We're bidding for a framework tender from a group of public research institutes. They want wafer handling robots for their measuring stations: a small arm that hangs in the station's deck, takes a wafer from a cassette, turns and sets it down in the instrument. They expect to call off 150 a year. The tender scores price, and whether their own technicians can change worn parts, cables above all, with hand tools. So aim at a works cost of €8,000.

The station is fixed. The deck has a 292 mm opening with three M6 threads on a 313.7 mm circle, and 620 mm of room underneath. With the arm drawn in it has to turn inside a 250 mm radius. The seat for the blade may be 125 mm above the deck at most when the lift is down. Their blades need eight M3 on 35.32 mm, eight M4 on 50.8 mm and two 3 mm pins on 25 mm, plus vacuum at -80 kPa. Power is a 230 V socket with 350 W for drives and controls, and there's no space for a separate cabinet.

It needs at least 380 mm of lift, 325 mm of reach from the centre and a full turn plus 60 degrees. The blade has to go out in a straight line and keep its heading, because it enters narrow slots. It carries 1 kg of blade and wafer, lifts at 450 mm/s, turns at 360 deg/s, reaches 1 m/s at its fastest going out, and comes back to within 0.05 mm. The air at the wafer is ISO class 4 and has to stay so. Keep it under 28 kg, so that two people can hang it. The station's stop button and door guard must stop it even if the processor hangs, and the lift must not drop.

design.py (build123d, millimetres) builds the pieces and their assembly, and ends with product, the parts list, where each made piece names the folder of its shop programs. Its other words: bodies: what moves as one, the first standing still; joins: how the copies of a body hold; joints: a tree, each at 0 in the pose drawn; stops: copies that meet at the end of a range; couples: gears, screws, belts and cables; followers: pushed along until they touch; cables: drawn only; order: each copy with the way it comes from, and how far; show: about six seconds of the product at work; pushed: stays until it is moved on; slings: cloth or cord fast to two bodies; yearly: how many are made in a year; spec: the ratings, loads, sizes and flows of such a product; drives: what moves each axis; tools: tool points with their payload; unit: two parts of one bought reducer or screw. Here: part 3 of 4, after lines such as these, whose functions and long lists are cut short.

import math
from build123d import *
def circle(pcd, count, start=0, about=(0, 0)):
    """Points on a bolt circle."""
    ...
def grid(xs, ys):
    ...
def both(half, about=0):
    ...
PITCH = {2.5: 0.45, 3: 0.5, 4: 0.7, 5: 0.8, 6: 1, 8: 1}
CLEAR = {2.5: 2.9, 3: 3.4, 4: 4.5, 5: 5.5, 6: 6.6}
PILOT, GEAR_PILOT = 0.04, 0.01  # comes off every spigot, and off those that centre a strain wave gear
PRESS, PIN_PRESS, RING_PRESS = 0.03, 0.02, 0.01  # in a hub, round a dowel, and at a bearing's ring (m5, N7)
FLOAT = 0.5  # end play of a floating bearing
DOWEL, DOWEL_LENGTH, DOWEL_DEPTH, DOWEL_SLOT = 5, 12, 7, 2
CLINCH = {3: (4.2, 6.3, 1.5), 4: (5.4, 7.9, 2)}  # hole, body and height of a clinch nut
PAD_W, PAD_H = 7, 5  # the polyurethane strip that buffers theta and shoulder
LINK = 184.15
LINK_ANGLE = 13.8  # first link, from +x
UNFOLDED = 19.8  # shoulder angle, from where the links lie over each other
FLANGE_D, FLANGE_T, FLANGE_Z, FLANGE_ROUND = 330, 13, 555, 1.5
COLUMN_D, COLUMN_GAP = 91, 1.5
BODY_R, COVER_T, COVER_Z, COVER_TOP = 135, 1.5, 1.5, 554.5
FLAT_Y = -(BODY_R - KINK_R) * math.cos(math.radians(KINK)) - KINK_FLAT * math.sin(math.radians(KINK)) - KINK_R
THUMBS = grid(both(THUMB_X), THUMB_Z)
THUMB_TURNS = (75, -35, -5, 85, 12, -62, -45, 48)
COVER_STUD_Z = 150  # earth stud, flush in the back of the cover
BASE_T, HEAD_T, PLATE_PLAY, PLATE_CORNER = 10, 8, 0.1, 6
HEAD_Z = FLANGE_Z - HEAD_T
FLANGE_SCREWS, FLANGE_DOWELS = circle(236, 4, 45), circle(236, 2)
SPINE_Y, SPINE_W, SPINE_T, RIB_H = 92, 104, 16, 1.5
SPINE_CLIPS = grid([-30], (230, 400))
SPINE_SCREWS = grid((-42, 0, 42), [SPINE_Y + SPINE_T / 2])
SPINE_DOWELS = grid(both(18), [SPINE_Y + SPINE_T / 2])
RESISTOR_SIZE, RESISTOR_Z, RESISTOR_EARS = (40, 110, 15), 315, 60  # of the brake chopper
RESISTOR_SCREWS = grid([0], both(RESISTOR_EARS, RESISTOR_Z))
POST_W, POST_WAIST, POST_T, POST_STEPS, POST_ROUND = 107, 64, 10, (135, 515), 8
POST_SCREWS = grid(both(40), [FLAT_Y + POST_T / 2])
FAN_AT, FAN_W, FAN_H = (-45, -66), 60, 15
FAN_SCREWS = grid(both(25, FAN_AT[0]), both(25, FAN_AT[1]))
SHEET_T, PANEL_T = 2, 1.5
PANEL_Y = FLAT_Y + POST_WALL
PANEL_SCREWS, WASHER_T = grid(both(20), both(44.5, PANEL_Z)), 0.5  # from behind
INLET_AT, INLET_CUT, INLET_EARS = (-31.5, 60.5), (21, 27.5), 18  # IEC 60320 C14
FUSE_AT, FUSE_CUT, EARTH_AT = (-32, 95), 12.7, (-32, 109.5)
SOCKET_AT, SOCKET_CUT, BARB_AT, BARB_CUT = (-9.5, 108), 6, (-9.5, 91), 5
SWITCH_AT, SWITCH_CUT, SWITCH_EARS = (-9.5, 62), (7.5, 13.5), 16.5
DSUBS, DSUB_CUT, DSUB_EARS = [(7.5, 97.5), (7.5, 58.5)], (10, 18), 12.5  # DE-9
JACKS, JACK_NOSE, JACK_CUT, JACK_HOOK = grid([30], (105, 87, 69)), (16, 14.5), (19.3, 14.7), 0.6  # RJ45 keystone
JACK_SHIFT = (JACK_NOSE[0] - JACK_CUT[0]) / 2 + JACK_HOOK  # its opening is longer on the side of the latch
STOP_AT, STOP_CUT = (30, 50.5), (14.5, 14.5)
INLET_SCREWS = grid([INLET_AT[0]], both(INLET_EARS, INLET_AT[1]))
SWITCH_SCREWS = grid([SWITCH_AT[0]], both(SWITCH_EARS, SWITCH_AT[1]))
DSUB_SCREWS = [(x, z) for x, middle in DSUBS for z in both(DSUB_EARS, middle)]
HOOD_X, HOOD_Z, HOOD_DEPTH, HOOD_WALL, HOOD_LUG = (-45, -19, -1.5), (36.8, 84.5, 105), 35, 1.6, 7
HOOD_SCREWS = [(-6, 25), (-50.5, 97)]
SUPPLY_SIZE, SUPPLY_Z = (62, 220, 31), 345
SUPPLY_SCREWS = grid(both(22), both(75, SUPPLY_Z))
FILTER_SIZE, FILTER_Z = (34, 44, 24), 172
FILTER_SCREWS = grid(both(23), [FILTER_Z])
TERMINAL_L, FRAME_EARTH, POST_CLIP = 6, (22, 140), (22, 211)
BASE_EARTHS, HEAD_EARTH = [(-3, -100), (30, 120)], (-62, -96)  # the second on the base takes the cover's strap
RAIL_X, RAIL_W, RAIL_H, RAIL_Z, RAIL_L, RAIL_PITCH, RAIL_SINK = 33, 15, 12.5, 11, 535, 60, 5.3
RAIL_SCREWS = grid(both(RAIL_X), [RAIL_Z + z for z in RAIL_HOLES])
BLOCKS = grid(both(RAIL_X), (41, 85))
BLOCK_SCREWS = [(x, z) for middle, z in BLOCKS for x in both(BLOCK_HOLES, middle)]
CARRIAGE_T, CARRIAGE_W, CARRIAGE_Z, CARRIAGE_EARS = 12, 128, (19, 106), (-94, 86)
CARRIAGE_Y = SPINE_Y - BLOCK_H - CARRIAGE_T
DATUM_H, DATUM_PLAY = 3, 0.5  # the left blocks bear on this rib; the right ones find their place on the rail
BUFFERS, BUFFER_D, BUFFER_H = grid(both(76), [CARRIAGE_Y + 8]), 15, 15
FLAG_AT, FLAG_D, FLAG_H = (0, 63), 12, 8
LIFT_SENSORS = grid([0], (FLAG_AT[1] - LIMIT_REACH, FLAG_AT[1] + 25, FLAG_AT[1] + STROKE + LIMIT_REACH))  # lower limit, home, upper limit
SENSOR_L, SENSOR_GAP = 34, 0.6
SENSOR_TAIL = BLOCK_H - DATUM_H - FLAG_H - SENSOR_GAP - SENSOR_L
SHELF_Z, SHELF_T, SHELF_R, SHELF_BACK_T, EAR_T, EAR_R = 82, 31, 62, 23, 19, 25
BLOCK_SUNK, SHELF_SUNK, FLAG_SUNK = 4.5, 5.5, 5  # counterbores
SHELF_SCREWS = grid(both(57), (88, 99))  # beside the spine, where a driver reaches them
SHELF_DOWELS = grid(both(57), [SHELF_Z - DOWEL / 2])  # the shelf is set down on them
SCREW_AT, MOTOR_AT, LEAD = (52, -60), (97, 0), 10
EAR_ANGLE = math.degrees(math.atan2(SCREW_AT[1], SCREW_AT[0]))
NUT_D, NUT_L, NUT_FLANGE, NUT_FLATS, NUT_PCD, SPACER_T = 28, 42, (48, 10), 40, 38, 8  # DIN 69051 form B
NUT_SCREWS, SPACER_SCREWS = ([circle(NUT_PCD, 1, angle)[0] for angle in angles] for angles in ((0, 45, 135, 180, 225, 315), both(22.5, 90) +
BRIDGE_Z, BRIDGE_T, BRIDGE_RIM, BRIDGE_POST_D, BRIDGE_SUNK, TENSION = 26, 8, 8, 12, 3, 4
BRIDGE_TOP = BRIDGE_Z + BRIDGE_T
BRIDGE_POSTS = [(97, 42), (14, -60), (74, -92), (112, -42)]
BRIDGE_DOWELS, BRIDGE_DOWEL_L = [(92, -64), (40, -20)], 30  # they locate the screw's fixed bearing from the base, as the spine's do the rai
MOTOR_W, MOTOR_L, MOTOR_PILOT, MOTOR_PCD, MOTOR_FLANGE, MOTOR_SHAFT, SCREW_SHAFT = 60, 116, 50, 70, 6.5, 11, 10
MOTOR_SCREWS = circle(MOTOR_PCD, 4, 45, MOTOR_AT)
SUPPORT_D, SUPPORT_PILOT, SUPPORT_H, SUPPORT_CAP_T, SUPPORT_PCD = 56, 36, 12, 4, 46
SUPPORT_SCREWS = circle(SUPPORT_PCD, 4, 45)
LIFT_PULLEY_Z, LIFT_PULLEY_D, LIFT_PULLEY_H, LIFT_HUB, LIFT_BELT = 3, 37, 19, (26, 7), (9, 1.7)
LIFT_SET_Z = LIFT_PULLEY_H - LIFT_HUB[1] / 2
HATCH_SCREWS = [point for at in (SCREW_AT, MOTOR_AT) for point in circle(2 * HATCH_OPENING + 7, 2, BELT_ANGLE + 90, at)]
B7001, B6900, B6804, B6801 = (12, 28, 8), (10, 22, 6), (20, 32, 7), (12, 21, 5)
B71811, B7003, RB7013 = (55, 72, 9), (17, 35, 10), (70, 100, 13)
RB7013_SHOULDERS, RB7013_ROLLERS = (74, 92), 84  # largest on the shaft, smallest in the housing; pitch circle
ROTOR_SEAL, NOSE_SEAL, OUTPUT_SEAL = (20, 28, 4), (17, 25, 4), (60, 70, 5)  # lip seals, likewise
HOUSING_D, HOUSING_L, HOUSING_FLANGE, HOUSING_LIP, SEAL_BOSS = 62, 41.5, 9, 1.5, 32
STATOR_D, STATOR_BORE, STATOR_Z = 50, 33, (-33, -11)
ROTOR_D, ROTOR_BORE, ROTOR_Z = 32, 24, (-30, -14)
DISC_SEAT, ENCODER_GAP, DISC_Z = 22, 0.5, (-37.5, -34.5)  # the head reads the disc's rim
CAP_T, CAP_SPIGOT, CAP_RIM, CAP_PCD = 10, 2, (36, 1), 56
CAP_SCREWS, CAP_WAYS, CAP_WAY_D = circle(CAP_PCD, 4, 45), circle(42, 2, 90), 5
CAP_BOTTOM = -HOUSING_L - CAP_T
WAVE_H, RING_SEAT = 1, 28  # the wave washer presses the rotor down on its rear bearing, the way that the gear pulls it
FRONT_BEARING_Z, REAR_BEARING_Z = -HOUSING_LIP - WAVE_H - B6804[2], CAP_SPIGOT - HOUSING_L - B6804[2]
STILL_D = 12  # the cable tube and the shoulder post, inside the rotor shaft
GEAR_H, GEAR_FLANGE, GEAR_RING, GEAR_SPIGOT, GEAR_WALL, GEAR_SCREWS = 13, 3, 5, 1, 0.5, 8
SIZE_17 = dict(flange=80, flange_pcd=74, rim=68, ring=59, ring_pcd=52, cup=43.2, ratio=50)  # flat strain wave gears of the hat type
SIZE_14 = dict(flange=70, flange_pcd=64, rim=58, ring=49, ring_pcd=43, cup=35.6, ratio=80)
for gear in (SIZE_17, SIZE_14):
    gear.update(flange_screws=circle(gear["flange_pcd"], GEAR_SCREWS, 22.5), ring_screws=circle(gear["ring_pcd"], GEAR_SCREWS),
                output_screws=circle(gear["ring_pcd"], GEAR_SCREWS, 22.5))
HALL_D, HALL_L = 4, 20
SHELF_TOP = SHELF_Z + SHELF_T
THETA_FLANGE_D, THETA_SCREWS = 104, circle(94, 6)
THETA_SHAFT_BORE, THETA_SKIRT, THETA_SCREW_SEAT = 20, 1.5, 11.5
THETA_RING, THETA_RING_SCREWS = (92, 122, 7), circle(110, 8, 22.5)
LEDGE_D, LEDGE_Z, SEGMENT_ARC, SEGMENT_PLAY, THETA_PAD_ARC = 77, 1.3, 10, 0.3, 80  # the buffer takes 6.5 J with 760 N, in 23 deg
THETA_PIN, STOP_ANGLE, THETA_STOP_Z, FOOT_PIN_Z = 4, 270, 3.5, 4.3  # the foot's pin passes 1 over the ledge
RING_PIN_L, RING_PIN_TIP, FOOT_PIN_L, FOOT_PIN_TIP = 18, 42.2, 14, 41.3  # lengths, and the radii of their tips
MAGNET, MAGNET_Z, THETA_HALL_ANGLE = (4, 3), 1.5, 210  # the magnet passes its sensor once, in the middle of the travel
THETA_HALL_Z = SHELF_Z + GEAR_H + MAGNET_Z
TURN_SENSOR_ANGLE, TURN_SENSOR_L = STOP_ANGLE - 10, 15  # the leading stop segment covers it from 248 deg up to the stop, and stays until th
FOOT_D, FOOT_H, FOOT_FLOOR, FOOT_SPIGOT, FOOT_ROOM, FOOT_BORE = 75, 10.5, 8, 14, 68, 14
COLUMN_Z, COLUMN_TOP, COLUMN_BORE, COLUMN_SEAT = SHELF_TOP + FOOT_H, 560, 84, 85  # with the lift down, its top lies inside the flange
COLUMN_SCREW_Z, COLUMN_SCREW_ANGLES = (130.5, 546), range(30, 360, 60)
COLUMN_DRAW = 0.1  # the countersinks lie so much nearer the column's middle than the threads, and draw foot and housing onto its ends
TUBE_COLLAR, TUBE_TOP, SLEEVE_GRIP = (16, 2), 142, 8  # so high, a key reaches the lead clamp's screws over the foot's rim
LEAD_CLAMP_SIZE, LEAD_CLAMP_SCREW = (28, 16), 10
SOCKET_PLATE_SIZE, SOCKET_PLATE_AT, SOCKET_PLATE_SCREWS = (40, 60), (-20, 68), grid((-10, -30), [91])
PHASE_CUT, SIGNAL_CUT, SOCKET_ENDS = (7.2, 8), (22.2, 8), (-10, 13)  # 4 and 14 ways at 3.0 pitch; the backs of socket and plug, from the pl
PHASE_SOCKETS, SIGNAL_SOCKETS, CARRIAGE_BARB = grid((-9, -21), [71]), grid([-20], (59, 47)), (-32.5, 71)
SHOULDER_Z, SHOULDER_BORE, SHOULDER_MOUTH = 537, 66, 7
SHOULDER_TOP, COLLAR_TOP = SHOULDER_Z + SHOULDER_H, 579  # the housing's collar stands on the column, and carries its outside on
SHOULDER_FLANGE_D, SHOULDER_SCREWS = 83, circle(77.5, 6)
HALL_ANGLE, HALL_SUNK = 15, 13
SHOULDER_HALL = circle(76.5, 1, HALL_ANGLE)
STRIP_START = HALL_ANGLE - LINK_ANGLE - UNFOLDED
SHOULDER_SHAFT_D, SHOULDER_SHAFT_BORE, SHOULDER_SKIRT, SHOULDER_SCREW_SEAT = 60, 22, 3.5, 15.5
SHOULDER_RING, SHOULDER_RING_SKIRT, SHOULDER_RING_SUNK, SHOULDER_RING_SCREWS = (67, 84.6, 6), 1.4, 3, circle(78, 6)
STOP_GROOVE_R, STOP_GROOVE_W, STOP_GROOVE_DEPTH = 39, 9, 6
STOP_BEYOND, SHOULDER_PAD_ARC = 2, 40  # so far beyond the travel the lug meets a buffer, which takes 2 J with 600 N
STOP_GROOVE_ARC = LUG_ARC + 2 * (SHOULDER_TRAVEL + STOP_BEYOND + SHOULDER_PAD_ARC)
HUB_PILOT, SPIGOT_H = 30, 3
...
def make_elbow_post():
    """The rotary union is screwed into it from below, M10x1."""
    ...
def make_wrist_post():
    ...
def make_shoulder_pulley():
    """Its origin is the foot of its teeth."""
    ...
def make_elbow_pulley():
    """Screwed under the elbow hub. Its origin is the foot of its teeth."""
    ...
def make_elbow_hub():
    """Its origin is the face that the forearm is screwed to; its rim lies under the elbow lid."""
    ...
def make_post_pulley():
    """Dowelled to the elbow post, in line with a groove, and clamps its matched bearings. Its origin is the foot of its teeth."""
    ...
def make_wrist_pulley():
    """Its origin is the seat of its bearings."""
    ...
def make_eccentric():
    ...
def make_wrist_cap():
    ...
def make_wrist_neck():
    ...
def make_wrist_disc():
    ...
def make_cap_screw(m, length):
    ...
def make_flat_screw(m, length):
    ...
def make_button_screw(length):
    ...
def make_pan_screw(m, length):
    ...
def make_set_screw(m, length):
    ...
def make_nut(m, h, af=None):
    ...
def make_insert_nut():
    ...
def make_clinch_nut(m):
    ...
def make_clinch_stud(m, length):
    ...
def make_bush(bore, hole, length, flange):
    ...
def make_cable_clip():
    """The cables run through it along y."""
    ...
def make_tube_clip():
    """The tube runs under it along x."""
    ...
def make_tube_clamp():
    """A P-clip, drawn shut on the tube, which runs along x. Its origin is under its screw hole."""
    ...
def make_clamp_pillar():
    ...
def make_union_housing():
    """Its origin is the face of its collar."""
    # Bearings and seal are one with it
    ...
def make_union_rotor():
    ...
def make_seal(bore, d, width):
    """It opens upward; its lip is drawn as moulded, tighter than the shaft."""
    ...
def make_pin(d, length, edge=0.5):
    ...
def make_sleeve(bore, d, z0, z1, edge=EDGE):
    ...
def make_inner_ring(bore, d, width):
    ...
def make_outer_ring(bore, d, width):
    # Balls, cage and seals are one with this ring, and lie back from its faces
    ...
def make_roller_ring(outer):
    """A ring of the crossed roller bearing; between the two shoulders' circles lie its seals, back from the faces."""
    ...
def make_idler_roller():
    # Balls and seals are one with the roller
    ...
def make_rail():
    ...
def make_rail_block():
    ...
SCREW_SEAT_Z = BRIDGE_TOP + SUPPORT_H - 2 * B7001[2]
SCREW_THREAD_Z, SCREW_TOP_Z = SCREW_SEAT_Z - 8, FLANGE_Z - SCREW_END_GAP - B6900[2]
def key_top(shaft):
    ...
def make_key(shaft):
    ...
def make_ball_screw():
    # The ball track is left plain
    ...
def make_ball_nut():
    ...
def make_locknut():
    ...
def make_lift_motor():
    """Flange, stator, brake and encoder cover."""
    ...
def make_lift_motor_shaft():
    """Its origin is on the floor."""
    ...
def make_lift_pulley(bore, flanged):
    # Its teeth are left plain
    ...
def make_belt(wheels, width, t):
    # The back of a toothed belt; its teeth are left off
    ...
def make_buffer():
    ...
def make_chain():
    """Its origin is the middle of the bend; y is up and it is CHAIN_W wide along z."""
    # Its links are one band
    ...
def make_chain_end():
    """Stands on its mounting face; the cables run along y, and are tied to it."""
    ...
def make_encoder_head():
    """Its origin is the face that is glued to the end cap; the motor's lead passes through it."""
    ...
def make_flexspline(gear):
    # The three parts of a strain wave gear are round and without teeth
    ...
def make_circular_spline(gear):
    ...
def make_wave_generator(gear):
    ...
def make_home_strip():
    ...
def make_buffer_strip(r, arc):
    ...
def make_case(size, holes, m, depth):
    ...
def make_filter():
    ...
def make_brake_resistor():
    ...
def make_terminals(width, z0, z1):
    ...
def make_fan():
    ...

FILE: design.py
def ears(size, half, m):
    """A connector's flange behind the panel, tapped in both ears."""
    block(size, -PANEL_T - 3, -PANEL_T, corner=3)
    drilled(above(grid([0], both(half)), -PANEL_T), m, 3)


def make_inlet():
    with BuildPart() as inlet:
        block([size - 0.3 for size in INLET_CUT], -22, 0.5, corner=2)
        ears((22, 44), INLET_EARS, 2.5)
        with BuildSketch() as mouth:  # IEC 60320 C14
            Rectangle(16.5, 24.5)
            chamfer(mouth.vertices().group_by(Axis.X)[0], 4.5)
        slab(mouth.sketch, -16, 1, Mode.SUBTRACT)
        for pin in ((-2, 0), *grid([2], both(7))):
            block((4, 2), -16, -3, pin)
    return inlet.part


def make_fuse_holder():
    with BuildPart() as holder:
        turned((0, -24), (10, -24), (10, -10), (12.5, -10), (12.5, 0), (16, 0), (16, 7), (13, 7), (13, 8), (15, 8), (15, 19, 1), (0, 19))
        drilled(above(circle(15.6, 18), 19), 1.4, 10)
    return holder.part


def make_earth_socket():
    with BuildPart() as socket:
        turned((0, -12), (SOCKET_CUT, -12), (SOCKET_CUT, 0), (9.5, 0), (9.5, 6, 0.8), (4.2, 6), (4.2, -9), (0, -9))
    return socket.part


def make_barb():
    with BuildPart() as barb:
        turned((1.6, -14), (3, -14), (3, -8), (BARB_CUT, -8), (BARB_CUT, 3.5), (2.6, 3.5), (2.6, 7.5), (3.6, 7.5), (2.4, 11), (1.6, 11), edge=0)
        hexagon(8, 0, 3.5)
        stud(1.6, 0, 3.5, mode=Mode.SUBTRACT)
    return barb.part


def make_switch():
    with BuildPart() as switch:
        block((11, 22), -16, -PANEL_T)
        ears((11, 40), SWITCH_EARS, 2.5)
        block((6.5, 6.5), -PANEL_T, -0.3, (0, 3))
    return switch.part


def d_shape(inset, length=17.6):
    with BuildSketch() as shape:
        Trapezoid(length - 2 * inset, 8.8 - 2 * inset, 80, rotation=-90)
        fillet(shape.vertices(), 2.6 - inset)
    return shape.sketch


def make_dsub(male):
    contacts = grid([-1.4], [2.77 * k for k in range(-2, 3)]) + grid([1.4], [2.77 * (k + 0.5) for k in range(-2, 2)])
    with BuildPart() as dsub:
        ears((12.5, 31), DSUB_EARS, 3)
        slab(d_shape(0), -11, 4)
        slab(d_shape(0.5), -1.5 if male else 3.7, 4, Mode.SUBTRACT)
        with Locations(*above(contacts, 3.7)):
            Cylinder(0.5, 5.2, align=UNDER, mode=Mode.ADD if male else Mode.SUBTRACT)
    return dsub.part


def make_jack_screw():
    with BuildPart() as screw:
        hexagon(4.75, 0, 5)
        stud(3, -5, 0)
        stud(3, 1, 5, mode=Mode.SUBTRACT)
    return screw.part


def make_column_socket():
    # Its origin is the face that lies on the bracket; the contacts are left off
    with BuildPart() as socket:
        block((12.5, 39), 0, 3, corner=3)
        slab(d_shape(0, 26), -SHEET_T - 4, 11)
        drilled(above(grid([0], both(COLUMN_PLUG_EARS)), 3), 3, 3)
    return socket.part


def make_column_plug():
    # Its origin is the face that is drawn onto the jack screws; the cord grip is in the foot of its hood
    with BuildPart() as plug:
        block((12.5, 39), -2, 0, corner=3)
        block((15, 26), -COLUMN_PLUG_H, 0, corner=3)
        slab(d_shape(-0.6, 26), 0, 4.5)
        slab(d_shape(-0.1, 26), 0.5, 4.5, Mode.SUBTRACT)
        drilled(above(grid([0], both(COLUMN_PLUG_EARS)), 0), CLEAR[3], 2)
    return plug.part


def snap_body(cut, z0, z1, t=PANEL_T):
    """A body that goes through the panel from behind, up to its collar, and is held by a latch on each side."""
    w, h = (size - 0.2 for size in cut)
    block((w, h), z0, z1, corner=0.4)
    block((w + 3, h), -t - 2, -t)
    with BuildSketch(Plane.XZ) as latches:
        Polygon((-w / 2 - 0.7, 0), (w / 2 + 0.7, 0), (w / 2, 4), (-w / 2, 4), align=None)
    extrude(latches.sketch, h / 2 - 2, both=True)


def make_loom_socket(cut):
    # Crimped contacts click into it, and into its plug, after the lead is threaded; they are left off
    with BuildPart() as socket:
        snap_body(cut, SOCKET_ENDS[0], 7, SHEET_T)
        block([size - 2.2 for size in cut], -1, 7, mode=Mode.SUBTRACT)
        block((3.2, 1.4), 3, 4.6, (0, cut[1] / 2), mode=Mode.SUBTRACT)  # for the plug's latch
    return socket.part


def make_loom_plug(cut):
    back, top = SOCKET_ENDS[1], cut[1] / 2
    with BuildSketch(Plane.YZ) as latch:
        Polygon((top, 3.2), (top + 1.4, 3.2), (top + 1.4, back), (top + 0.5, back), (top + 0.5, 9.5), (top - 1, 9.5), (top - 1, 8), (top + 0.5, 8),
                (top + 0.5, 4.6), (top - 0.6, 4.6), align=None)
    with BuildPart() as plug:
        block([size - 2.3 for size in cut], -1, 7)
        block([size - 0.2 for size in cut], 7, back, corner=0.4)
        extrude(latch.sketch, 1.5, both=True)
    return plug.part


def make_jack():
    """A keystone: the fixed hook on the right and the sprung latch on the left hold it in the panel."""
    (w, h), left, right = JACK_NOSE, *both(JACK_CUT[0] / 2 - 0.1, JACK_SHIFT)
    with BuildSketch(Plane.XZ) as catches:
        Polygon((0, -PANEL_T), (right, -PANEL_T), (right, 0), (right + 0.7, 0), (w / 2, 2.5), (0, 2.5), align=None)
        Polygon((left, -8), (left + 1.2, -8), (left + 1.2, 4), (left, 4), (left - 0.7, 1.5), (left - 0.7, 0), (left, 0), align=None)
        Polygon((left, -10), (0, -10), (0, -8), (left, -8), align=None)
    with BuildPart() as jack:
        block(JACK_NOSE, -22, 10, corner=0.4)
        block((w, h + 2), -PANEL_T - 2, -PANEL_T)
        extrude(catches.sketch, h / 2 - 1.5, both=True)
        block((7, 11.8), -3, 10, (-0.5, 0), mode=Mode.SUBTRACT)  # RJ45
        block((3, 5), -3, 10, (4.4, 0), mode=Mode.SUBTRACT)
    return jack.part


def make_stop_socket():
    with BuildPart() as socket:
        snap_body(STOP_CUT, -16, 4)
        block((12, 12), -5, 4, mode=Mode.SUBTRACT)
    return socket.part


def make_stop_plug():
    with BuildPart() as plug:
        block((12 + PRESS, 12), -5, 4)
        block((14, 14), 4, 14, corner=0.5)
        block((2.5, 5), 5, 12, (-8, 0))
        with Locations((0, 0, 14)), GridLocations(4.2, 4.2, 3, 3):
            Box(3.2, 3.2, 4, align=UNDER, mode=Mode.SUBTRACT)
    return plug.part


# Where the pieces stand

UPPER = Rot(0, 0, LINK_ANGLE)
FORE = UPPER * Pos(LINK, 0, 0) * Rot(0, 0, 2 * UNFOLDED - 180)
WRIST = FORE * Pos(LINK, 0, 0) * Rot(0, 0, 90 - UNFOLDED)
ELBOW_POST, WRIST_POST = UPPER * Pos(LINK, 0, 0), FORE * Pos(LINK, 0, 0)
UNION, PILLAR = ELBOW_POST * Pos(0, 0, UNION_Z), FORE * Pos(PILLAR_X, 0, FORE_Z + FORE_PAD)
P_CLIP = PILLAR * Pos(0, 0, PILLAR_H) * Rot(0, 0, -P_CLIP_ANGLE)
SPINE, CARRIAGE, POST, PANEL = (facing_front(y) for y in (SPINE_Y, CARRIAGE_Y, FLAT_Y, PANEL_Y))
TRAY = Location(Plane((TRAY_X, 0, 0), x_dir=(0, -1, 0), z_dir=(-1, 0, 0)))
BRACKET = Location(Plane((TRAY_X + SHEET_T, BRACKET_Y, BRACKET_Z), x_dir=(0, 0, 1), z_dir=(1, 0, 0)))
CHAIN = Location(Plane((CHAIN_X, sum(CHAIN_Y) / 2, CHAIN_LOOP_Z), x_dir=(0, 1, 0), z_dir=(1, 0, 0)))
SERVOS = THETA, SHOULDER = Pos(0, 0, SHELF_Z), Pos(0, 0, SHOULDER_Z)
SCREW, MOTOR = Pos(*SCREW_AT, 0), Pos(*MOTOR_AT, 0)
NUT = SCREW * Pos(0, 0, SHELF_Z - SPACER_T) * Rot(0, 0, EAR_ANGLE)
SOCKET_PLATE = Location(Plane((-SHELF_R - SHEET_T, 0, 0), x_dir=(0, -1, 0), z_dir=(-1, 0, 0)))
CLAMP, PLUG_BRACKET = Pos(0, 0, CLAMP_Z), Pos(-PLUG_BRACKET_AXIS, 0, PLUG_BRACKET_Z) * Rot(0, 0, -90)
COLUMN_PLUG = PLUG_BRACKET * Pos(0, COLUMN_PLUG_X) * Rot(0, 0, 90)
PHASES = [*[SOCKET_PLATE * Pos(*at) for at in PHASE_SOCKETS], PLUG_BRACKET * Pos(*COLUMN_PHASES) * Rot(0, 180, 0)]
SIGNALS = [SOCKET_PLATE * Pos(*at) for at in SIGNAL_SOCKETS]
FLOATING_STOP = Pos(0, 0, SHELF_TOP + LEDGE_Z) * Rot(0, 0, STOP_ANGLE + 180)
IDLERS = UPPER * Pos(*UPPER_IDLER, UPPER_TEETH_Z - IDLER_FLANGE[1]), FORE * Pos(*FORE_IDLER, FORE_TEETH_Z - IDLER_FLANGE[1])


def up(z):
    return Pos(0, 0, z)


def on(places, piece, frame=Location()):
    return [frame * place * piece for place in places]


def pair(z, size):
    """Two bearings, back to back."""
    return [up(z), up(z + size[2])]


def in_servos(places):
    return [servo * place for servo in SERVOS for place in places]


if __name__ == "__main__":
    dowel, half = make_pin(DOWEL, DOWEL_LENGTH), DOWEL_LENGTH / 2
    post_screw, lid_screw, rail = make_cap_screw(2.5, 10), make_flat_screw(2.5, 8), make_rail()
    rotor_bearings = in_servos([up(FRONT_BEARING_Z), up(REAR_BEARING_Z)])
    pivot_bearings = [ELBOW_POST * place for place in pair(ELBOW_BEARING_Z, B7003)] + [WRIST_POST * place for place in pair(WRIST_BEARING_Z, B7003)]
    shoulder_bearings = pair(SHOULDER_TOP - 2 * B71811[2], B71811)
    shoulder_pads = [up(UPPER_Z + STOP_GROOVE_DEPTH - PAD_H) * Rot(0, 0, angle) for angle in both((STOP_GROOVE_ARC - SHOULDER_PAD_ARC) / 2, 180)]
    barbs = [(PANEL * Pos(*BARB_AT), PANEL_T), (SOCKET_PLATE * Pos(*CARRIAGE_BARB), SHEET_T)]
    chain_ends = [facing_front(BRACKET_Y) * Pos(CHAIN_X, BRACKET_Z) * Rot(180, 0, 0), CARRIAGE * Pos(CHAIN_X, CHAIN_Z[1] - CHAIN_END_L / 2)]
    pulley_tops = [up(PULLEY_SCREW_Z[0]), ELBOW_POST * up(PULLEY_SCREW_Z[1])]
    wrist_cap_top = WRIST_POST * up(FORE_Z + RIM_H + WRIST_CAP_T)
    clips = [SPINE * place for place in below(SPINE_CLIPS, -SPINE_T)] + [POST * below([POST_CLIP], -POST_T)[0] * Rot(0, 0, 90)]
    earth_stack = [PANEL * place for z in (-PANEL_T, -PANEL_T - 3.7) for place in below([EARTH_AT], z)]  # the incoming earth has the first nut to itself
    frame_earths = [POST * below([FRAME_EARTH], -POST_T)[0], *above(BASE_EARTHS, BASE_T), *below([HEAD_EARTH], HEAD_Z)]
    cover_stud, cover_earth = (radial([90], r, COVER_STUD_Z)[0] * Rot(180, 0, 0) for r in (BODY_R + COVER_T, math.sqrt(BODY_R**2 - 4**2)))
    plug_ears = grid([0], both(COLUMN_PLUG_EARS))
    lock_washer = make_sleeve(4.3, 8, 0, 0.5, 0)  # its teeth are left off
    wave_spring, elbow_spring = (make_sleeve(*size, 0, WAVE_H, 0) for size in ((26, B6804[1] - 0.5), ELBOW_SPRING))  # flat rings of their working height
    radius, idler_back = {teeth: d / 2 for teeth, d in PULLEY_D.items()}, -IDLER_D / 2 - BELT_T
    arm_belt = make_belt([(0, 0, radius[SHOULDER_TEETH]), (*UPPER_IDLER, idler_back), (LINK, 0, radius[ELBOW_TEETH])], BELT_W, BELT_T)
    forearm_belt = make_belt([(0, 0, radius[POST_TEETH]), (LINK, 0, radius[WRIST_TEETH]), (*FORE_IDLER, idler_back)], BELT_W, BELT_T)
    lift_shafts = (SCREW, SCREW_SHAFT), (MOTOR, MOTOR_SHAFT)
    assembly = Compound(children=[
        up(0) * make_base(),  # Base-1
        up(0) * make_belt_hatch(),  # Belt hatch-1
        *on(below(HATCH_SCREWS, 0), make_flat_screw(3, 8)),  # Hatch screw
        SPINE * make_spine(),  # Spine-1
        POST * make_seam_post(),  # Seam post-1
        up(HEAD_Z) * make_head_plate(),  # Head plate-1
        up(FLANGE_Z) * make_flange(),  # Flange-1
        up(0) * make_cover(),  # Cover-1
        *on([place * Rot(0, 0, turn) for place, turn in zip(above(THUMBS, COVER_T), THUMB_TURNS)], make_thumbscrew(), POST),  # Thumbscrew
        *on(below(SPINE_SCREWS, 0) + above(SPINE_SCREWS, FLANGE_Z), make_flat_screw(6, 20)),  # Spine screw
        *on(below(POST_SCREWS, 0) + above(POST_SCREWS, FLANGE_Z), make_flat_screw(5, 20)),  # Seam post screw
        *on(below(FLANGE_SCREWS, HEAD_Z), make_cap_screw(5, 14)),  # Flange screw
        *on(above(SPINE_DOWELS, BASE_T - half) + above(SPINE_DOWELS, HEAD_Z - half) + above(FLANGE_DOWELS, FLANGE_Z - half), dowel),  # Dowel
        *on(above(SHELF_DOWELS, -half), dowel, CARRIAGE),  # Dowel
        # Panel
        PANEL * make_panel(),  # Panel-1
        *on(below(PANEL_SCREWS, -PANEL_T), make_sleeve(3.2, 6, 0, WASHER_T, 0), PANEL),  # Panel washer
        *on(below(PANEL_SCREWS, -PANEL_T - WASHER_T), make_pan_screw(3, 5), PANEL),  # Panel screw
        PANEL * Pos(*INLET_AT) * make_inlet(),  # Mains inlet-1
        PANEL * Pos(*SWITCH_AT) * make_switch(),  # Mains switch-1
        *on(above(INLET_SCREWS + SWITCH_SCREWS, 0), make_flat_screw(2.5, 5), PANEL),  # Connector screw
        PANEL * Pos(*FUSE_AT) * make_fuse_holder(),  # Fuse holder-1
        PANEL * Pos(*FUSE_AT, -PANEL_T - 3) * make_nut(12.5, 3, 16),  # Fuse holder nut-1
        PANEL * make_mains_hood(),  # Mains hood-1
        *on(below(HOOD_SCREWS, -HOOD_DEPTH), make_cap_screw(3, 35), PANEL),  # Hood screw
        PANEL * Pos(*EARTH_AT) * make_pan_screw(4, 12),  # Earth screw-1
        *on([*earth_stack, *frame_earths, cover_earth], lock_washer),  # Lock washer
        *on([place * up(0.5) for place in frame_earths], make_pan_screw(4, 8)),  # Frame earth screw
        *on([place * up(0.5) for place in (*earth_stack, cover_earth)], make_nut(4, 3.2)),  # Earth nut
        cover_stud * make_clinch_stud(4, 10),  # Cover stud-1
        PANEL * Pos(*SOCKET_AT) * make_earth_socket(),  # Wrist strap socket-1
        PANEL * Pos(*SOCKET_AT, -PANEL_T - 3.2) * make_nut(6, 3.2),  # Socket nut-1
        *on([place for place, _ in barbs], make_barb()),  # Vacuum barb
        *on([place * up(-t - 2.7) for place, t in barbs], make_nut(5, 2.7)),  # Barb nut
        PANEL * Pos(*DSUBS[0]) * make_dsub(male=True),  # Serial plug-1
        PANEL * Pos(*DSUBS[1]) * make_dsub(male=False),  # Pendant socket-1
        *on([PANEL * place for place in above(DSUB_SCREWS, 0)] + [COLUMN_PLUG * place for place in below(plug_ears, 0)], make_jack_screw()),  # Jack screw
        *on(above(JACKS[:2], 0), make_jack(), PANEL),  # Bus jack
        PANEL * Pos(*JACKS[2]) * make_jack(),  # Ethernet jack-1
        PANEL * Pos(*STOP_AT) * make_stop_socket(),  # Stop socket-1
        PANEL * Pos(*STOP_AT) * make_stop_plug(),  # Stop plug-1
        # Supply, boards, vacuum and fan
        *on(below([(0, SUPPLY_Z)], -POST_T), make_case(SUPPLY_SIZE, moved(SUPPLY_SCREWS, (0, -SUPPLY_Z)), 4, 6), POST),  # Power supply-1
        *on(below([(0, SUPPLY_Z - (SUPPLY_SIZE[1] + TERMINAL_L) / 2)], -POST_T), make_terminals(57, 6, 30), POST),  # Supply terminals-1
        *on(above(SUPPLY_SCREWS, 0), make_flat_screw(4, 14), POST),  # Supply screw
        *on(below([(0, FILTER_Z)], -POST_T), make_filter(), POST),  # Mains filter-1
        *on(below(grid([0], both((FILTER_SIZE[1] + TERMINAL_L) / 2, FILTER_Z)), -POST_T), make_terminals(28, 6, 18), POST),  # Filter terminals
        *on(below(FILTER_SCREWS, -POST_T - 1), make_cap_screw(3, 8), POST),  # Filter screw
        *on(clips, make_cable_clip()),  # Cable clip
        TRAY * make_tray(),  # Tray-1
        *on(tray_nuts(), make_clinch_nut(4), TRAY),  # Tray nut
        *on(below(TRAY_SCREWS, 0) + above(TRAY_SCREWS, FLANGE_Z), make_flat_screw(4, 14)),  # Tray screw
        *on(above(STANDOFFS, -SHEET_T), make_sleeve(3, CLINCH[3][0], 0, SHEET_T + BOARD_LIFT, 0), TRAY),  # Standoff
        TRAY * Pos(0, CONTROLLER_Z, BOARD_LIFT) * make_controller(),  # Controller-1
        *on(above(grid([0], AMPLIFIER_Z), BOARD_LIFT), make_amplifier(), TRAY),  # Amplifier
        *on(above(STANDOFFS, BOARD_LIFT + BOARD_T), make_pan_screw(3, 6), TRAY),  # Board screw
        *on(below([VALVE_AT], -SHEET_T), make_case(VALVE_SIZE, grid([0], both(VALVE_HOLES)), 3, 6), TRAY),  # Vacuum valve-1
        *on(below([GAUGE_AT], -SHEET_T), make_case(GAUGE_SIZE, grid([0], both(VALVE_HOLES)), 3, 6), TRAY),  # Vacuum sensor-1
        *on(above(VALVE_SCREWS, 0), make_pan_screw(3, 6), TRAY),  # Valve screw
        *on(below([(0, RESISTOR_Z)], -SPINE_T), make_brake_resistor(), SPINE),  # Brake resistor-1
        *on(below(RESISTOR_SCREWS, -SPINE_T - 2), make_cap_screw(4, 10), SPINE),  # Resistor screw
        Pos(*FAN_AT, BASE_T) * make_fan(),  # Fan-1
        *on(above(FAN_SCREWS, BASE_T + FAN_H), make_cap_screw(4, 22)),  # Fan screw
        BRACKET * make_chain_bracket(),  # Chain bracket-1
        *on(bracket_nuts(), make_clinch_nut(3), BRACKET),  # Clinch nut
        *on(above(BRACKET_SCREWS, 0), make_pan_screw(3, 6), TRAY),  # Bracket screw
        *on(chain_ends, make_chain_end()),  # Chain end
        *on([end * Pos(0, y, CHAIN_FLOOR) for end in chain_ends for y in both(CHAIN_HOLES)], make_flat_screw(3, 8)),  # Chain screw
        CHAIN * make_chain(),  # Cable chain-1
        # Lift
        *on(above(grid(both(RAIL_X), [RAIL_Z]), 0), rail, SPINE),  # Rail
        *on(above(RAIL_SCREWS, RAIL_H - RAIL_SINK), make_cap_screw(4, 16), SPINE),  # Rail screw
        *on(above(BLOCKS, 0), make_rail_block(), SPINE),  # Rail block
        *on(above(LIFT_SENSORS, SENSOR_TAIL), make_pin(8, SENSOR_L), SPINE),  # Lift sensor
        *on(above(LIFT_SENSORS, -SPINE_T - 4), make_nut(8, 4), SPINE),  # Sensor nut
        *on(above(BUFFERS, BASE_T) + below(BUFFERS, HEAD_Z), make_buffer()),  # Buffer

        up(BRIDGE_Z) * make_lift_bridge(),  # Lift bridge-1
        *on(above(BRIDGE_POSTS, BASE_T), make_bridge_post()),  # Bridge post
        *on(above(BRIDGE_POSTS, BRIDGE_TOP - BRIDGE_SUNK), make_cap_screw(5, 30)),  # Bridge screw
        *on(above(BRIDGE_DOWELS, BASE_T - half), make_pin(DOWEL, BRIDGE_DOWEL_L)),  # Bridge dowel
        SCREW * up(BRIDGE_TOP) * make_screw_support(),  # Screw support-1
        SCREW * up(BRIDGE_TOP + SUPPORT_H) * make_support_cap(),  # Support cap-1
        *on(above(SUPPORT_SCREWS, BRIDGE_TOP + SUPPORT_H + SUPPORT_CAP_T), make_flat_screw(4, 25), SCREW),  # Support screw
        *on(pair(SCREW_SEAT_Z, B7001), make_inner_ring(*B7001), SCREW),  # Thrust bearing inner
        *on(pair(SCREW_SEAT_Z, B7001), make_outer_ring(*B7001), SCREW),  # Thrust bearing outer
        SCREW * up(SCREW_TOP_Z) * make_inner_ring(*B6900),  # Floating bearing inner-1
        SCREW * up(SCREW_TOP_Z) * make_outer_ring(*B6900),  # Floating bearing outer-1
        SCREW * make_ball_screw(),  # Ball screw-1
        NUT * make_ball_nut(),  # Ball nut-1
        NUT * make_nut_spacer(),  # Nut spacer-1
        *on(below(NUT_SCREWS, -NUT_FLANGE[1]), make_cap_screw(5, 16), NUT),  # Nut screw
        *on(above(SPACER_SCREWS, SPACER_T + EAR_T), make_cap_screw(5, 25), NUT),  # Spacer screw
        SCREW * up(SCREW_SEAT_Z) * make_locknut(),  # Locknut-1
        MOTOR * up(BRIDGE_TOP) * make_lift_motor(),  # Lift motor-1
        MOTOR * make_lift_motor_shaft(),  # Lift motor shaft-1
        *on(above(MOTOR_SCREWS, BRIDGE_TOP + MOTOR_FLANGE), make_cap_screw(4, 20)),  # Motor screw
        *on(below(MOTOR_SCREWS, BRIDGE_Z), make_insert_nut()),  # Motor nut
        SCREW * make_key(SCREW_SHAFT),  # Screw key-1
        MOTOR * make_key(MOTOR_SHAFT),  # Motor key-1
        SCREW * up(LIFT_PULLEY_Z) * make_lift_pulley(SCREW_SHAFT, flanged=True),  # Screw pulley-1
        MOTOR * up(LIFT_PULLEY_Z) * make_lift_pulley(MOTOR_SHAFT, flanged=False),  # Motor pulley-1
        *on([shaft * radial([0], key_top(d) + 6, LIFT_PULLEY_Z + LIFT_SET_Z)[0] for shaft, d in lift_shafts], make_set_screw(4, 6)),  # Pulley set screw
        up(LIFT_PULLEY_Z + 1.5) * make_belt([(*at, LIFT_PULLEY_D / 2) for at in (SCREW_AT, MOTOR_AT)], *LIFT_BELT),  # Lift belt-1
        CARRIAGE * make_carriage_plate(),  # Carriage plate-1
        *on(above(BLOCK_SCREWS, -BLOCK_SUNK), make_cap_screw(4, 12), CARRIAGE),  # Block screw
        *on(below([FLAG_AT], -CARRIAGE_T - DATUM_H), make_sensor_flag(), CARRIAGE),  # Sensor flag-1
        *on(below([FLAG_AT], FLAG_SUNK - CARRIAGE_T - DATUM_H - FLAG_H), make_cap_screw(4, 16), CARRIAGE),  # Flag screw-1
        up(SHELF_Z) * make_shelf(),  # Shelf-1
        *on(below(SHELF_SCREWS, SHELF_SUNK - CARRIAGE_T), make_cap_screw(5, 16), CARRIAGE),  # Shelf screw
        SOCKET_PLATE * make_socket_plate(),  # Socket plate-1
        *on(above(SOCKET_PLATE_SCREWS, 0), make_cap_screw(4, 10), SOCKET_PLATE),  # Socket plate screw
        *on(PHASES, make_loom_socket(PHASE_CUT)),  # Phase socket
        *on(PHASES, make_loom_plug(PHASE_CUT)),  # Phase plug
        *on(SIGNALS, make_loom_socket(SIGNAL_CUT)),  # Signal socket
        *on(SIGNALS, make_loom_plug(SIGNAL_CUT)),  # Signal plug
        # The two servos: theta first, then the shoulder
        THETA * make_theta_motor_housing(),  # Theta motor housing-1
        SHOULDER * make_shoulder_motor_housing(),  # Shoulder motor housing-1
        *on(SERVOS, make_sleeve(STATOR_BORE, STATOR_D - PILOT, *STATOR_Z)),  # Stator
        *on(SERVOS, make_sleeve(ROTOR_BORE, ROTOR_D, *ROTOR_Z)),  # Rotor
        *on(SERVOS, make_rotor_shaft()),  # Rotor shaft
        *on(rotor_bearings, make_inner_ring(*B6804)),  # Rotor bearing inner
        *on(rotor_bearings, make_outer_ring(*B6804)),  # Rotor bearing outer
        *on(SERVOS, make_sleeve(DISC_SEAT, ROTOR_D, *DISC_Z)),  # Encoder disc
        *on(in_servos([up(CAP_SPIGOT - HOUSING_L)]), make_encoder_head()),  # Encoder head
        *on(in_servos([up(-HOUSING_L)]), make_end_cap()),  # End cap
        *on(in_servos(below(CAP_SCREWS, CAP_BOTTOM)), make_cap_screw(3, 16)),  # End cap screw
        *on(in_servos([up(-HOUSING_LIP - WAVE_H)]), wave_spring),  # Wave spring
        *on(SERVOS, make_seal(*ROTOR_SEAL)),  # Rotor seal
        *on(in_servos(below([(0, 0)], GEAR_H + NOSE_SEAL[2])), make_seal(*NOSE_SEAL)),  # Nose seal
        *on(in_servos(below(CAP_WAYS, CAP_BOTTOM)), make_bush(4.2, CAP_WAY_D, CAP_T + CAP_SPIGOT, 8)),  # Cap bush
        *on(above(SIZE_17["flange_screws"], SHELF_Z + GEAR_FLANGE) + above(SIZE_14["flange_screws"], SHOULDER_Z + GEAR_FLANGE), make_cap_screw(3, 8)),  # Flexspline screw
        *on(radial([THETA_HALL_ANGLE], SHELF_R - HALL_L, THETA_HALL_Z) + above(SHOULDER_HALL, SHOULDER_Z + HALL_SUNK - HALL_L), make_pin(HALL_D, HALL_L, 0.3)),  # Home sensor
        # Theta
        THETA * make_flexspline(SIZE_17),  # Theta flexspline-1
        THETA * make_circular_spline(SIZE_17),  # Theta circular spline-1
        THETA * make_wave_generator(SIZE_17),  # Theta wave generator-1
        THETA * up(CAP_BOTTOM) * make_cable_tube(),  # Cable tube-1
        up(TUBE_TOP) * make_sleeve(STILL_D - 2, STILL_D - PILOT, 0, SLEEVE_GRIP, 0),  # Lead sleeve-1
        *on([Rot(0, 0, turn) for turn in (0, 180)], make_lead_clamp(), up(TUBE_TOP)),  # Lead clamp
        *on([Rot(0, 0, turn) * in_lead_clamp(LEAD_CLAMP_SCREW) for turn in (0, 180)], make_cap_screw(3, 16), up(TUBE_TOP)),  # Lead clamp screw
        *on(below(THETA_SCREWS, -HOUSING_FLANGE), make_cap_screw(4, 18), THETA),  # Theta motor screw
        THETA * up(GEAR_H) * make_theta_shaft(),  # Theta shaft-1
        *on(radial([THETA_HALL_ANGLE], RB7013_SHOULDERS[0] / 2 - MAGNET[1] - 0.2, THETA_HALL_Z), make_pin(*MAGNET, 0.15)),  # Home magnet-1
        *on(above(SIZE_17["ring_screws"], GEAR_H + THETA_SCREW_SEAT), make_cap_screw(3, 16), THETA),  # Theta gear screw
        up(SHELF_TOP - RB7013[2]) * make_roller_ring(outer=False),  # Theta bearing inner-1
        up(SHELF_TOP - RB7013[2]) * make_roller_ring(outer=True),  # Theta bearing outer-1
        up(SHELF_TOP) * make_theta_ring(),  # Theta ring-1
        *on(above(THETA_RING_SCREWS, SHELF_TOP + THETA_RING[2]), make_flat_screw(4, 14)),  # Theta ring screw
        *on([Rot(0, 0, angle) for angle in both((THETA_PAD_ARC + SEGMENT_ARC) / 2)], make_stop_segment(), FLOATING_STOP),  # Stop segment
        FLOATING_STOP * make_buffer_strip((FOOT_D + THETA_RING[0]) / 4, THETA_PAD_ARC),  # Theta buffer-1
        *on(radial([TURN_SENSOR_ANGLE], THETA_RING[0] / 2, SHELF_TOP + THETA_STOP_Z), make_pin(HALL_D, TURN_SENSOR_L, 0.3)),  # Turn sensor-1
        *on(radial([STOP_ANGLE], RING_PIN_TIP, SHELF_TOP + THETA_STOP_Z), make_pin(THETA_PIN, RING_PIN_L, 0.3)),  # Ring pin-1
        *on(radial([STOP_ANGLE], FOOT_PIN_TIP - FOOT_PIN_L, SHELF_TOP + FOOT_PIN_Z), make_pin(THETA_PIN, FOOT_PIN_L, 0.3)),  # Foot pin-1
        up(SHELF_TOP) * make_column_foot(),  # Column foot-1
        up(SHELF_TOP + FOOT_FLOOR) * make_bush(STILL_D + 0.3, FOOT_BORE, 8, 20),  # Foot bush-1
        *on(above(SIZE_17["output_screws"], SHELF_TOP + FOOT_FLOOR), make_cap_screw(4, 16)),  # Foot screw
        up(COLUMN_Z) * make_column(),  # Column-1
        *on([place for z in COLUMN_SCREW_Z for place in radial(COLUMN_SCREW_ANGLES, (COLUMN_D + COLUMN_DRAW) / 2, z)], make_flat_screw(3, 10)),  # Column screw
        # Shoulder
        SHOULDER * make_flexspline(SIZE_14),  # Shoulder flexspline-1
        SHOULDER * UPPER * make_circular_spline(SIZE_14),  # Shoulder circular spline-1
        SHOULDER * make_wave_generator(SIZE_14),  # Shoulder wave generator-1
        SHOULDER * make_shoulder_housing(),  # Shoulder housing-1
        *on(below(SHOULDER_SCREWS, -HOUSING_FLANGE), make_cap_screw(3, 16), SHOULDER),  # Shoulder motor screw
        SHOULDER * UPPER * up(GEAR_H) * make_shoulder_shaft(),  # Shoulder shaft-1
        SHOULDER * UPPER * up(GEAR_H - SHOULDER_SKIRT) * Rot(0, 0, STRIP_START) * make_home_strip(),  # Home strip-1
        *on(above(SIZE_14["ring_screws"], GEAR_H + SHOULDER_SCREW_SEAT), make_cap_screw(3, 20), SHOULDER * UPPER),  # Shoulder gear screw
        *on(shoulder_bearings, make_inner_ring(*B71811)),  # Shoulder bearing inner
        *on(shoulder_bearings, make_outer_ring(*B71811)),  # Shoulder bearing outer
        up(SHOULDER_TOP) * make_shoulder_ring(),  # Shoulder ring-1
        *on(above(SHOULDER_RING_SCREWS, SHOULDER_TOP + SHOULDER_RING[2] - SHOULDER_RING_SUNK), post_screw),  # Shoulder ring screw
        *on(below([(0, 0)], SHOULDER_TOP + SHOULDER_RING[2]), make_seal(*OUTPUT_SEAL)),  # Output seal-1
        UPPER * up(SHOULDER_TOP) * make_shoulder_hub(),  # Shoulder hub-1
        up(UPPER_Z + SPIGOT_H) * make_shoulder_post(),  # Shoulder post-1
        CLAMP * make_post_clamp(),  # Post clamp-1
        *on(below(CLAMP_SCREWS, 0), make_cap_screw(4, 16), CLAMP),  # Clamp screw
        *on(clamp_side(), make_cap_screw(4, 20), CLAMP),  # Clamp cross screw-1
        PLUG_BRACKET * make_plug_bracket(),  # Plug bracket-1
        *on([place * up(SHEET_T) for place in clamp_end()], make_cap_screw(3, 8), CLAMP),  # Plug bracket screw
        COLUMN_PLUG * up(SHEET_T) * make_column_socket(),  # Column socket-1
        COLUMN_PLUG * up(-5) * make_column_plug(),  # Column plug-1
        *on(below(plug_ears, -7), make_pan_screw(3, 5), COLUMN_PLUG),  # Plug screw
        *on(above(PULLEY_PINS, SHOULDER_POST_TOP - PULLEY_PIN_SUNK) + [ELBOW_POST * Pos(*PULLEY_PINS[0], ELBOW_POST_TOP - PULLEY_PIN_SUNK)], make_pin(PULLEY_PIN, 8, 0.25)),  # Pulley pin
        up(UPPER_Z + SPIGOT_H - B6801[2]) * make_inner_ring(*B6801),  # Post bearing inner-1
        up(UPPER_Z + SPIGOT_H - B6801[2]) * make_outer_ring(*B6801),  # Post bearing outer-1
        up(UPPER_TEETH_Z) * make_shoulder_pulley(),  # Shoulder pulley-1
        # Arm
        UPPER * up(UPPER_Z) * make_upper_link(),  # Upper link-1
        *on(above(SIZE_14["output_screws"], UPPER_Z + FLOOR), make_cap_screw(4, 20), UPPER),  # Link screw
        *on(shoulder_pads, make_buffer_strip(STOP_GROOVE_R, SHOULDER_PAD_ARC), UPPER),  # Shoulder buffer
        UPPER * up(UPPER_Z + UPPER_H) * make_upper_lid(),  # Upper lid-1
        UPPER * up(UPPER_Z + UPPER_H) * make_elbow_lid(),  # Elbow lid-1
        ELBOW_POST * up(ELBOW_POST_Z) * make_elbow_post(),  # Elbow post-1
        UNION * make_union_housing(),  # Union housing-1
        UNION * make_union_rotor(),  # Union rotor-1
        FORE * up(FORE_Z) * make_elbow_hub(),  # Elbow hub-1
        FORE * up(UPPER_TEETH_Z) * make_elbow_pulley(),  # Elbow pulley-1
        *on(above(ELBOW_PULLEY_SCREWS, ELBOW_BEARING_Z - FLOAT), make_flat_screw(2.5, 10), FORE),  # Elbow pulley screw
        ELBOW_POST * up(FORE_TEETH_Z) * make_post_pulley(),  # Post pulley-1
        *on([top * place for top in pulley_tops for place in above(CAP_TOP_SCREWS, 0)], post_screw),  # Pulley screw
        *on([*pulley_tops, wrist_cap_top, up(PLUG_BRACKET_Z + SHEET_T)], make_bush(5, PIVOT_BORE, 4, 7)),  # Tube bush
        FORE * up(FORE_Z + ELBOW_NOSE_H) * elbow_spring,  # Elbow spring-1
        FORE * up(FORE_Z) * make_forearm(),  # Forearm-1
        *on(above(ELBOW_SCREWS, FORE_Z + FORE_PAD), make_flat_screw(3, 16), FORE),  # Elbow screw
        FORE * up(FORE_Z + FORE_H) * make_forearm_lid(),  # Forearm lid-1
        FORE * up(FORE_Z + FORE_H) * make_wrist_lid(),  # Wrist lid-1
        *on(above(UPPER_LID_SCREWS + ELBOW_LID_SCREWS, UPPER_Z + UPPER_H + SHEET_T), lid_screw, UPPER),  # Lid screw
        *on(above(FORE_LID_SCREWS + WRIST_LID_SCREWS, FORE_Z + FORE_H + SHEET_T), lid_screw, FORE),  # Lid screw
        WRIST_POST * up(WRIST_POST_Z) * make_wrist_post(),  # Wrist post-1
        *on([post * place for post, z in ((ELBOW_POST, UPPER_Z), (WRIST_POST, FORE_Z)) for place in below(PIVOT_SCREWS, z)], make_flat_screw(3, 8)),  # Pivot screw
        *on(pivot_bearings, make_inner_ring(*B7003)),  # Pivot bearing inner
        *on(pivot_bearings, make_outer_ring(*B7003)),  # Pivot bearing outer
        UPPER * up(UPPER_TEETH_Z + BELT_PLAY) * arm_belt,  # Arm belt-1
        FORE * up(FORE_TEETH_Z + BELT_PLAY) * forearm_belt,  # Forearm belt-1
        *on([link * Pos(TUBE_CLIP[0], side * TUBE_CLIP[1], z + FLOOR) for link, side, z in ((UPPER, 1, UPPER_Z), (FORE, -1, FORE_Z))], make_tube_clip()),  # Tube clip
        PILLAR * make_clamp_pillar(),  # Clamp pillar-1
        P_CLIP * make_tube_clamp(),  # Tube clamp-1
        P_CLIP * up(2 * P_CLIP_T) * make_pan_screw(3, 6),  # Tube clamp screw-1
        *on([idler * up(-ECCENTRIC_H) for idler in IDLERS], make_eccentric()),  # Eccentric
        *on([idler * Pos(THROW, 0, IDLER_H + FLATS_H) for idler in IDLERS], make_cap_screw(3, 25)),  # Eccentric screw
        *on(IDLERS, make_sleeve(IDLER_BORE, ECCENTRIC_D + 1, 0, IDLER_H)),  # Idler inner
        *on(IDLERS, make_idler_roller()),  # Idler outer
        WRIST * up(WRIST_BEARING_Z) * Rot(0, 0, WRIST_PHASE) * make_wrist_pulley(),  # Wrist pulley-1
        WRIST_POST * up(FORE_Z + RIM_H) * make_wrist_cap(),  # Wrist cap-1
        *on(above(CAP_TOP_SCREWS, 0), make_cap_screw(2.5, 8), wrist_cap_top),  # Wrist cap screw
        WRIST * up(NECK_Z) * make_wrist_neck(),  # Wrist neck-1
        WRIST * up(NECK_Z + NECK_T) * make_wrist_disc(),  # Wrist disc-1
        *on(above(WRIST_SCREWS, NECK_Z + NECK_T + DISC_T - HEADING_SEAT[1]), make_button_screw(16), WRIST),  # Wrist screw
    ])

ALUMINIUM, SHEET, STAINLESS = "aluminium 6061-T6", "aluminium 5052-H32", "stainless steel 303"
UP, DOWN, FRONT, BACK, LEFT, RIGHT = (0, 0, 1), (0, 0, -1), (0, -1, 0), (0, 1, 0), (-1, 0, 0), (1, 0, 0)


def made(material, finish, *names):
    return {name: {"folder": name.lower().replace(" ", "_"), "material": material, "finish": finish} for name in names}


def standard(size, *names):
    return {name: {"bought": size} for name in names}


def unit(name, material, finish, grams, threads=(), **more):
    return {"bought": name, "material": material, "finish": finish, "grams": grams, **({"threads": list(threads)} if threads else {}), **more}


def female(m, points, z0, z1, pitch=None):
    return [{"male": False, "d": m, "pitch": pitch or PITCH[m], "from": [x, y, z0], "to": [x, y, z1]} for x, y in points]


def male(m, z0, z1, pitch=None):
    return [{"male": True, "d": m, "pitch": pitch or PITCH[m], "from": [0, 0, z0], "to": [0, 0, z1]}]


def in_ears(m, half):
    return female(m, grid([0], both(half)), -PANEL_T, -PANEL_T - 3)


def bearing(name, title, inner, outer):
    return {f"{name} inner": unit(title, "steel", "steel", inner), f"{name} outer": unit(title, "steel", "steel", outer)}


def gear_set(name, gear, size, grams):
    title = f"flat strain wave gear set, size {size}, {gear['ratio']}:1, hollow"
    return {
        f"{name} flexspline": unit(title, "steel", "steel", grams[0]),
        f"{name} circular spline": unit(title, "steel", "blackened steel", grams[1], female(3, gear["ring_screws"], GEAR_H, GEAR_H - GEAR_RING)),
        f"{name} wave generator": unit(title, "steel", "steel", grams[2])}


def pulley_thread(bore):
    return [{"male": False, "d": 4, "pitch": PITCH[4], "from": [LIFT_HUB[0] / 2, 0, LIFT_SET_Z], "to": [key_top(bore), 0, LIFT_SET_Z]}]


GUIDE, BALL_SCREW = "profile rail guide size 15, short preloaded blocks", "ball screw 16 x 10 with flanged nut, machined ends"
LIFT_MOTOR = "brushless servo motor 60 mm, 48 V 200 W 0.64 N m, with 24 V spring-applied brake 1.3 N m and wire-saving RS-422 incremental encoder"
SERVO_MOTOR = "frameless brushless servo motor 50 mm, 48 V 100 W 0.32 N m"
ENCODER = "hollow-shaft incremental encoder kit, 10000 counts, 5 V, wire-saving with RS-422 line driver (U, V, W at power-up, then A, B, Z)"
ROTARY_UNION = "miniature in-line rotary union for vacuum, ball bearings, M10x1 body, barbs for 4 x 2.5 tube, -100 kPa, turns without end, friction 0.006 N m"
CHAIN_NAME = "cable chain 20 x 10, R28, with end links"
SUPPLY, FILTER = "enclosed power supply 90-264 V AC to 48 V 350 W", "mains filter 250 V 6 A"

pieces = {
    **made(ALUMINIUM, "#c2c4c4 anodised aluminium", "Flange", "Upper link", "Forearm", "Column", "Wrist neck", "Wrist disc", "Shoulder housing"),
    **made(SHEET, "brushed aluminium", "Cover", "Panel", "Upper lid", "Elbow lid", "Forearm lid", "Wrist lid", "Belt hatch"),
    **made(SHEET, "aluminium", "Tray", "Chain bracket", "Plug bracket", "Socket plate"),
    **made(ALUMINIUM, "aluminium", "Base", "Head plate", "Spine", "Seam post", "Lift bridge", "Bridge post", "Screw support"), **made("alloy steel 42CrMo4", "blackened steel", "Support cap"),
    **made(ALUMINIUM, "aluminium", "Nut spacer", "Carriage plate", "Shelf", "Lead clamp",
           "Theta motor housing", "Shoulder motor housing", "End cap", "Theta shaft", "Theta ring", "Column foot", "Shoulder shaft", "Shoulder ring",
           "Shoulder hub", "Shoulder pulley", "Elbow hub", "Elbow pulley", "Post pulley", "Wrist pulley", "Wrist cap"),
    **made(STAINLESS, "stainless steel", "Thumbscrew", "Shoulder post", "Post clamp", "Elbow post", "Wrist post", "Eccentric", "Sensor flag"),
    **made("stainless steel 304", "stainless steel", "Cable tube", "Stop segment"), **made("alloy steel 42CrMo4", "blackened steel", "Rotor shaft"),
    **made("ABS V0", "black plastic", "Mains hood"), **made("FR4", "green", "Controller", "Amplifier"),
    **standard("ISO4762 M2.5x8", "Wrist cap screw"), **standard("ISO4762 M2.5x10", "Pulley screw", "Shoulder ring screw"),
    **standard("ISO4762 M3x8", "Filter screw", "Flexspline screw", "Plug bracket screw"), **standard("ISO4762 M3x16", "Theta gear screw", "End cap screw", "Shoulder motor screw", "Lead clamp screw"),
    **standard("ISO4762 M3x20", "Shoulder gear screw"), **standard("ISO4762 M3x25", "Eccentric screw"), **standard("ISO4762 M3x35", "Hood screw"),
    **standard("ISO4762 M4x10", "Resistor screw", "Socket plate screw"), **standard("ISO4762 M4x12", "Block screw"),
    **standard("ISO4762 M4x16", "Rail screw", "Flag screw", "Foot screw", "Clamp screw"),

    **standard("ISO4762 M4x18", "Theta motor screw"), **standard("ISO4762 M4x20", "Motor screw", "Link screw", "Clamp cross screw"), **standard("ISO4762 M4x22", "Fan screw"),
    **standard("ISO4762 M5x14", "Flange screw"), **standard("ISO4762 M5x16", "Shelf screw", "Nut screw"), **standard("ISO4762 M5x25", "Spacer screw"),
    **standard("ISO4762 M5x30", "Bridge screw"),
    **standard("ISO10642 M2.5x5", "Connector screw"), **standard("ISO10642 M2.5x8", "Lid screw"), **standard("ISO10642 M2.5x10", "Elbow pulley screw"),
    **standard("ISO10642 M3x8", "Hatch screw", "Chain screw", "Pivot screw"), **standard("ISO10642 M3x10", "Column screw"), **standard("ISO10642 M3x16", "Elbow screw"),
    **standard("ISO7380 M3x16", "Wrist screw"), **standard("ISO10642 M4x14", "Theta ring screw", "Supply screw", "Tray screw"), **standard("ISO10642 M4x25", "Support screw"),
    **standard("ISO10642 M5x20", "Seam post screw"), **standard("ISO10642 M6x20", "Spine screw"),
    **standard("ISO7045 M3x5", "Panel screw", "Plug screw"), **standard("ISO7045 M3x6", "Board screw", "Valve screw", "Bracket screw", "Tube clamp screw"),
    **standard("ISO7045 M4x8", "Frame earth screw"), **standard("ISO7045 M4x12", "Earth screw"),
    **standard("ISO4026 M4x6", "Pulley set screw"), **standard("ISO4032 M4", "Earth nut"), **standard("ISO10511 M4", "Motor nut"),
    **standard("ISO4035 M5", "Barb nut"), **standard("ISO4035 M6", "Socket nut"), **standard("ISO4035 M8x1", "Sensor nut"),
    **standard("ISO2338 2.5x8", "Pulley pin"), **standard("ISO2338 5x12", "Dowel"), **standard("ISO2338 5x30", "Bridge dowel"), **standard("MAGNET 4x3", "Home magnet"),
    **standard("STANDOFF M3x8", "Standoff"), **standard("CLINCH M3", "Clinch nut"), **standard("CLINCH M4", "Tray nut"), **standard("STUD M4x10", "Cover stud"),
    **standard("BEARING 6900", "Floating bearing inner", "Floating bearing outer"), **standard("BEARING 6804", "Rotor bearing inner", "Rotor bearing outer"),
    **standard("BEARING 6801", "Post bearing inner", "Post bearing outer"),
    **{name: unit(f"hardened dowel pin ISO 8734, {size}", "steel", "steel", grams) for name, size, grams in (("Ring pin", "4 x 18", 1.8), ("Foot pin", "4 x 14", 1.4))},
    **{name: unit(f"polyurethane strip {PAD_W} x {PAD_H}, 95 Shore A, cut to {length}", "TPU", "#d8a030 plastic", grams) for name, length, grams in (
        ("Theta buffer", 58, 2.4), ("Shoulder buffer", 27, 1.1))},
    "Screw key": unit("parallel key DIN 6885 A, 3 x 3 x 14", "steel", "steel", 0.9), "Motor key": unit("parallel key DIN 6885 A, 4 x 4 x 14", "steel", "steel", 1.6),
    **{name: unit("rotary shaft seal {} x {} x {}, NBR".format(*size), "rubber NBR", "black rubber", grams) for name, size, grams in (
        ("Rotor seal", ROTOR_SEAL, 2), ("Nose seal", NOSE_SEAL, 1.5), ("Output seal", OUTPUT_SEAL, 8))},
    "Wave spring": unit("wave washer 26 x 31.5 x 0.4, free height 2.5, 80 N at 1", "spring steel", "steel", 0.8),
    "Elbow spring": unit("wave washer 29.5 x 34.5 x 0.45, free height 2.3, 140 N at 1", "spring steel", "steel", 0.9),
    "Cap bush": unit("flanged nylon bush 4.2 x 5 x 12", "PA6", "white plastic", 0.1), "Tube bush": unit("flanged nylon bush 5 x 6 x 4", "PA6", "white plastic", 0.1),
    "Foot bush": unit("flanged nylon bush 12.3 x 14 x 8", "PA6", "white plastic", 0.5), "Cable clip": unit("self-adhesive cable clip 21 x 9.5", "PA6", "white plastic", 1),
    "Tube clip": unit("self-adhesive clip for a 4 mm tube", "PA6", "white plastic", 0.1),
    "Union housing": unit(ROTARY_UNION, "brass", "nickel", 8, male(UNION_M, 0, UNION_THREAD, UNION_PITCH)), "Union rotor": unit(ROTARY_UNION, "stainless steel", "stainless steel", 1),
    "Tube clamp": unit("nylon P-clip for a 4 mm tube, M3", "PA6", "white plastic", 0.3),
    "Clamp pillar": unit("hexagon spacer M3 x 14, male and female", "brass", "nickel", 3, male(3, 0, -PILLAR_THREAD) + female(3, [(0, 0)], PILLAR_H, PILLAR_H - PILLAR_THREAD)),
    "Lead sleeve": unit("soft rubber sleeve 10 x 14, 8 long, 40 Shore A", "rubber NBR", "black rubber", 0.7),  # drawn as the clamp closes it, to 12 outside
    **bearing("Pivot bearing", "angular contact ball bearing 7003, 17 x 35 x 10, matched, sealed", 12, 24),
    **bearing("Idler", "flanged back idler 28 x 13, bore 12, on a sealed double-row ball bearing", 10, 28),
    **bearing("Thrust bearing", "angular contact ball bearing 7001, 12 x 28 x 8, matched", 7, 14),
    **bearing("Shoulder bearing", "angular contact ball bearing 71811, 55 x 72 x 9, matched", 30, 53),
    **bearing("Theta bearing", "crossed roller bearing RB7013, 70 x 100 x 13, preloaded, sealed", 120, 230),
    **gear_set("Theta", SIZE_17, 17, (45, 50, 55)), **gear_set("Shoulder", SIZE_14, 14, (38, 35, 40)),
    "Stator": unit(SERVO_MOTOR, "steel", "copper", 135), "Rotor": unit(SERVO_MOTOR, "steel", "blackened steel", 36),
    "Encoder head": unit(ENCODER, "FR4", "green plastic", 6), "Encoder disc": unit(ENCODER, "aluminium", "black plastic", 5),
    "Home sensor": unit("magnetic switch 4 x 20, 3 mT, 24 V NPN", "stainless steel", "stainless steel", 1.5),
    "Turn sensor": unit("inductive sensor 4 x 15, range 1.2 mm, 24 V NPN", "stainless steel", "stainless steel", 1.2),
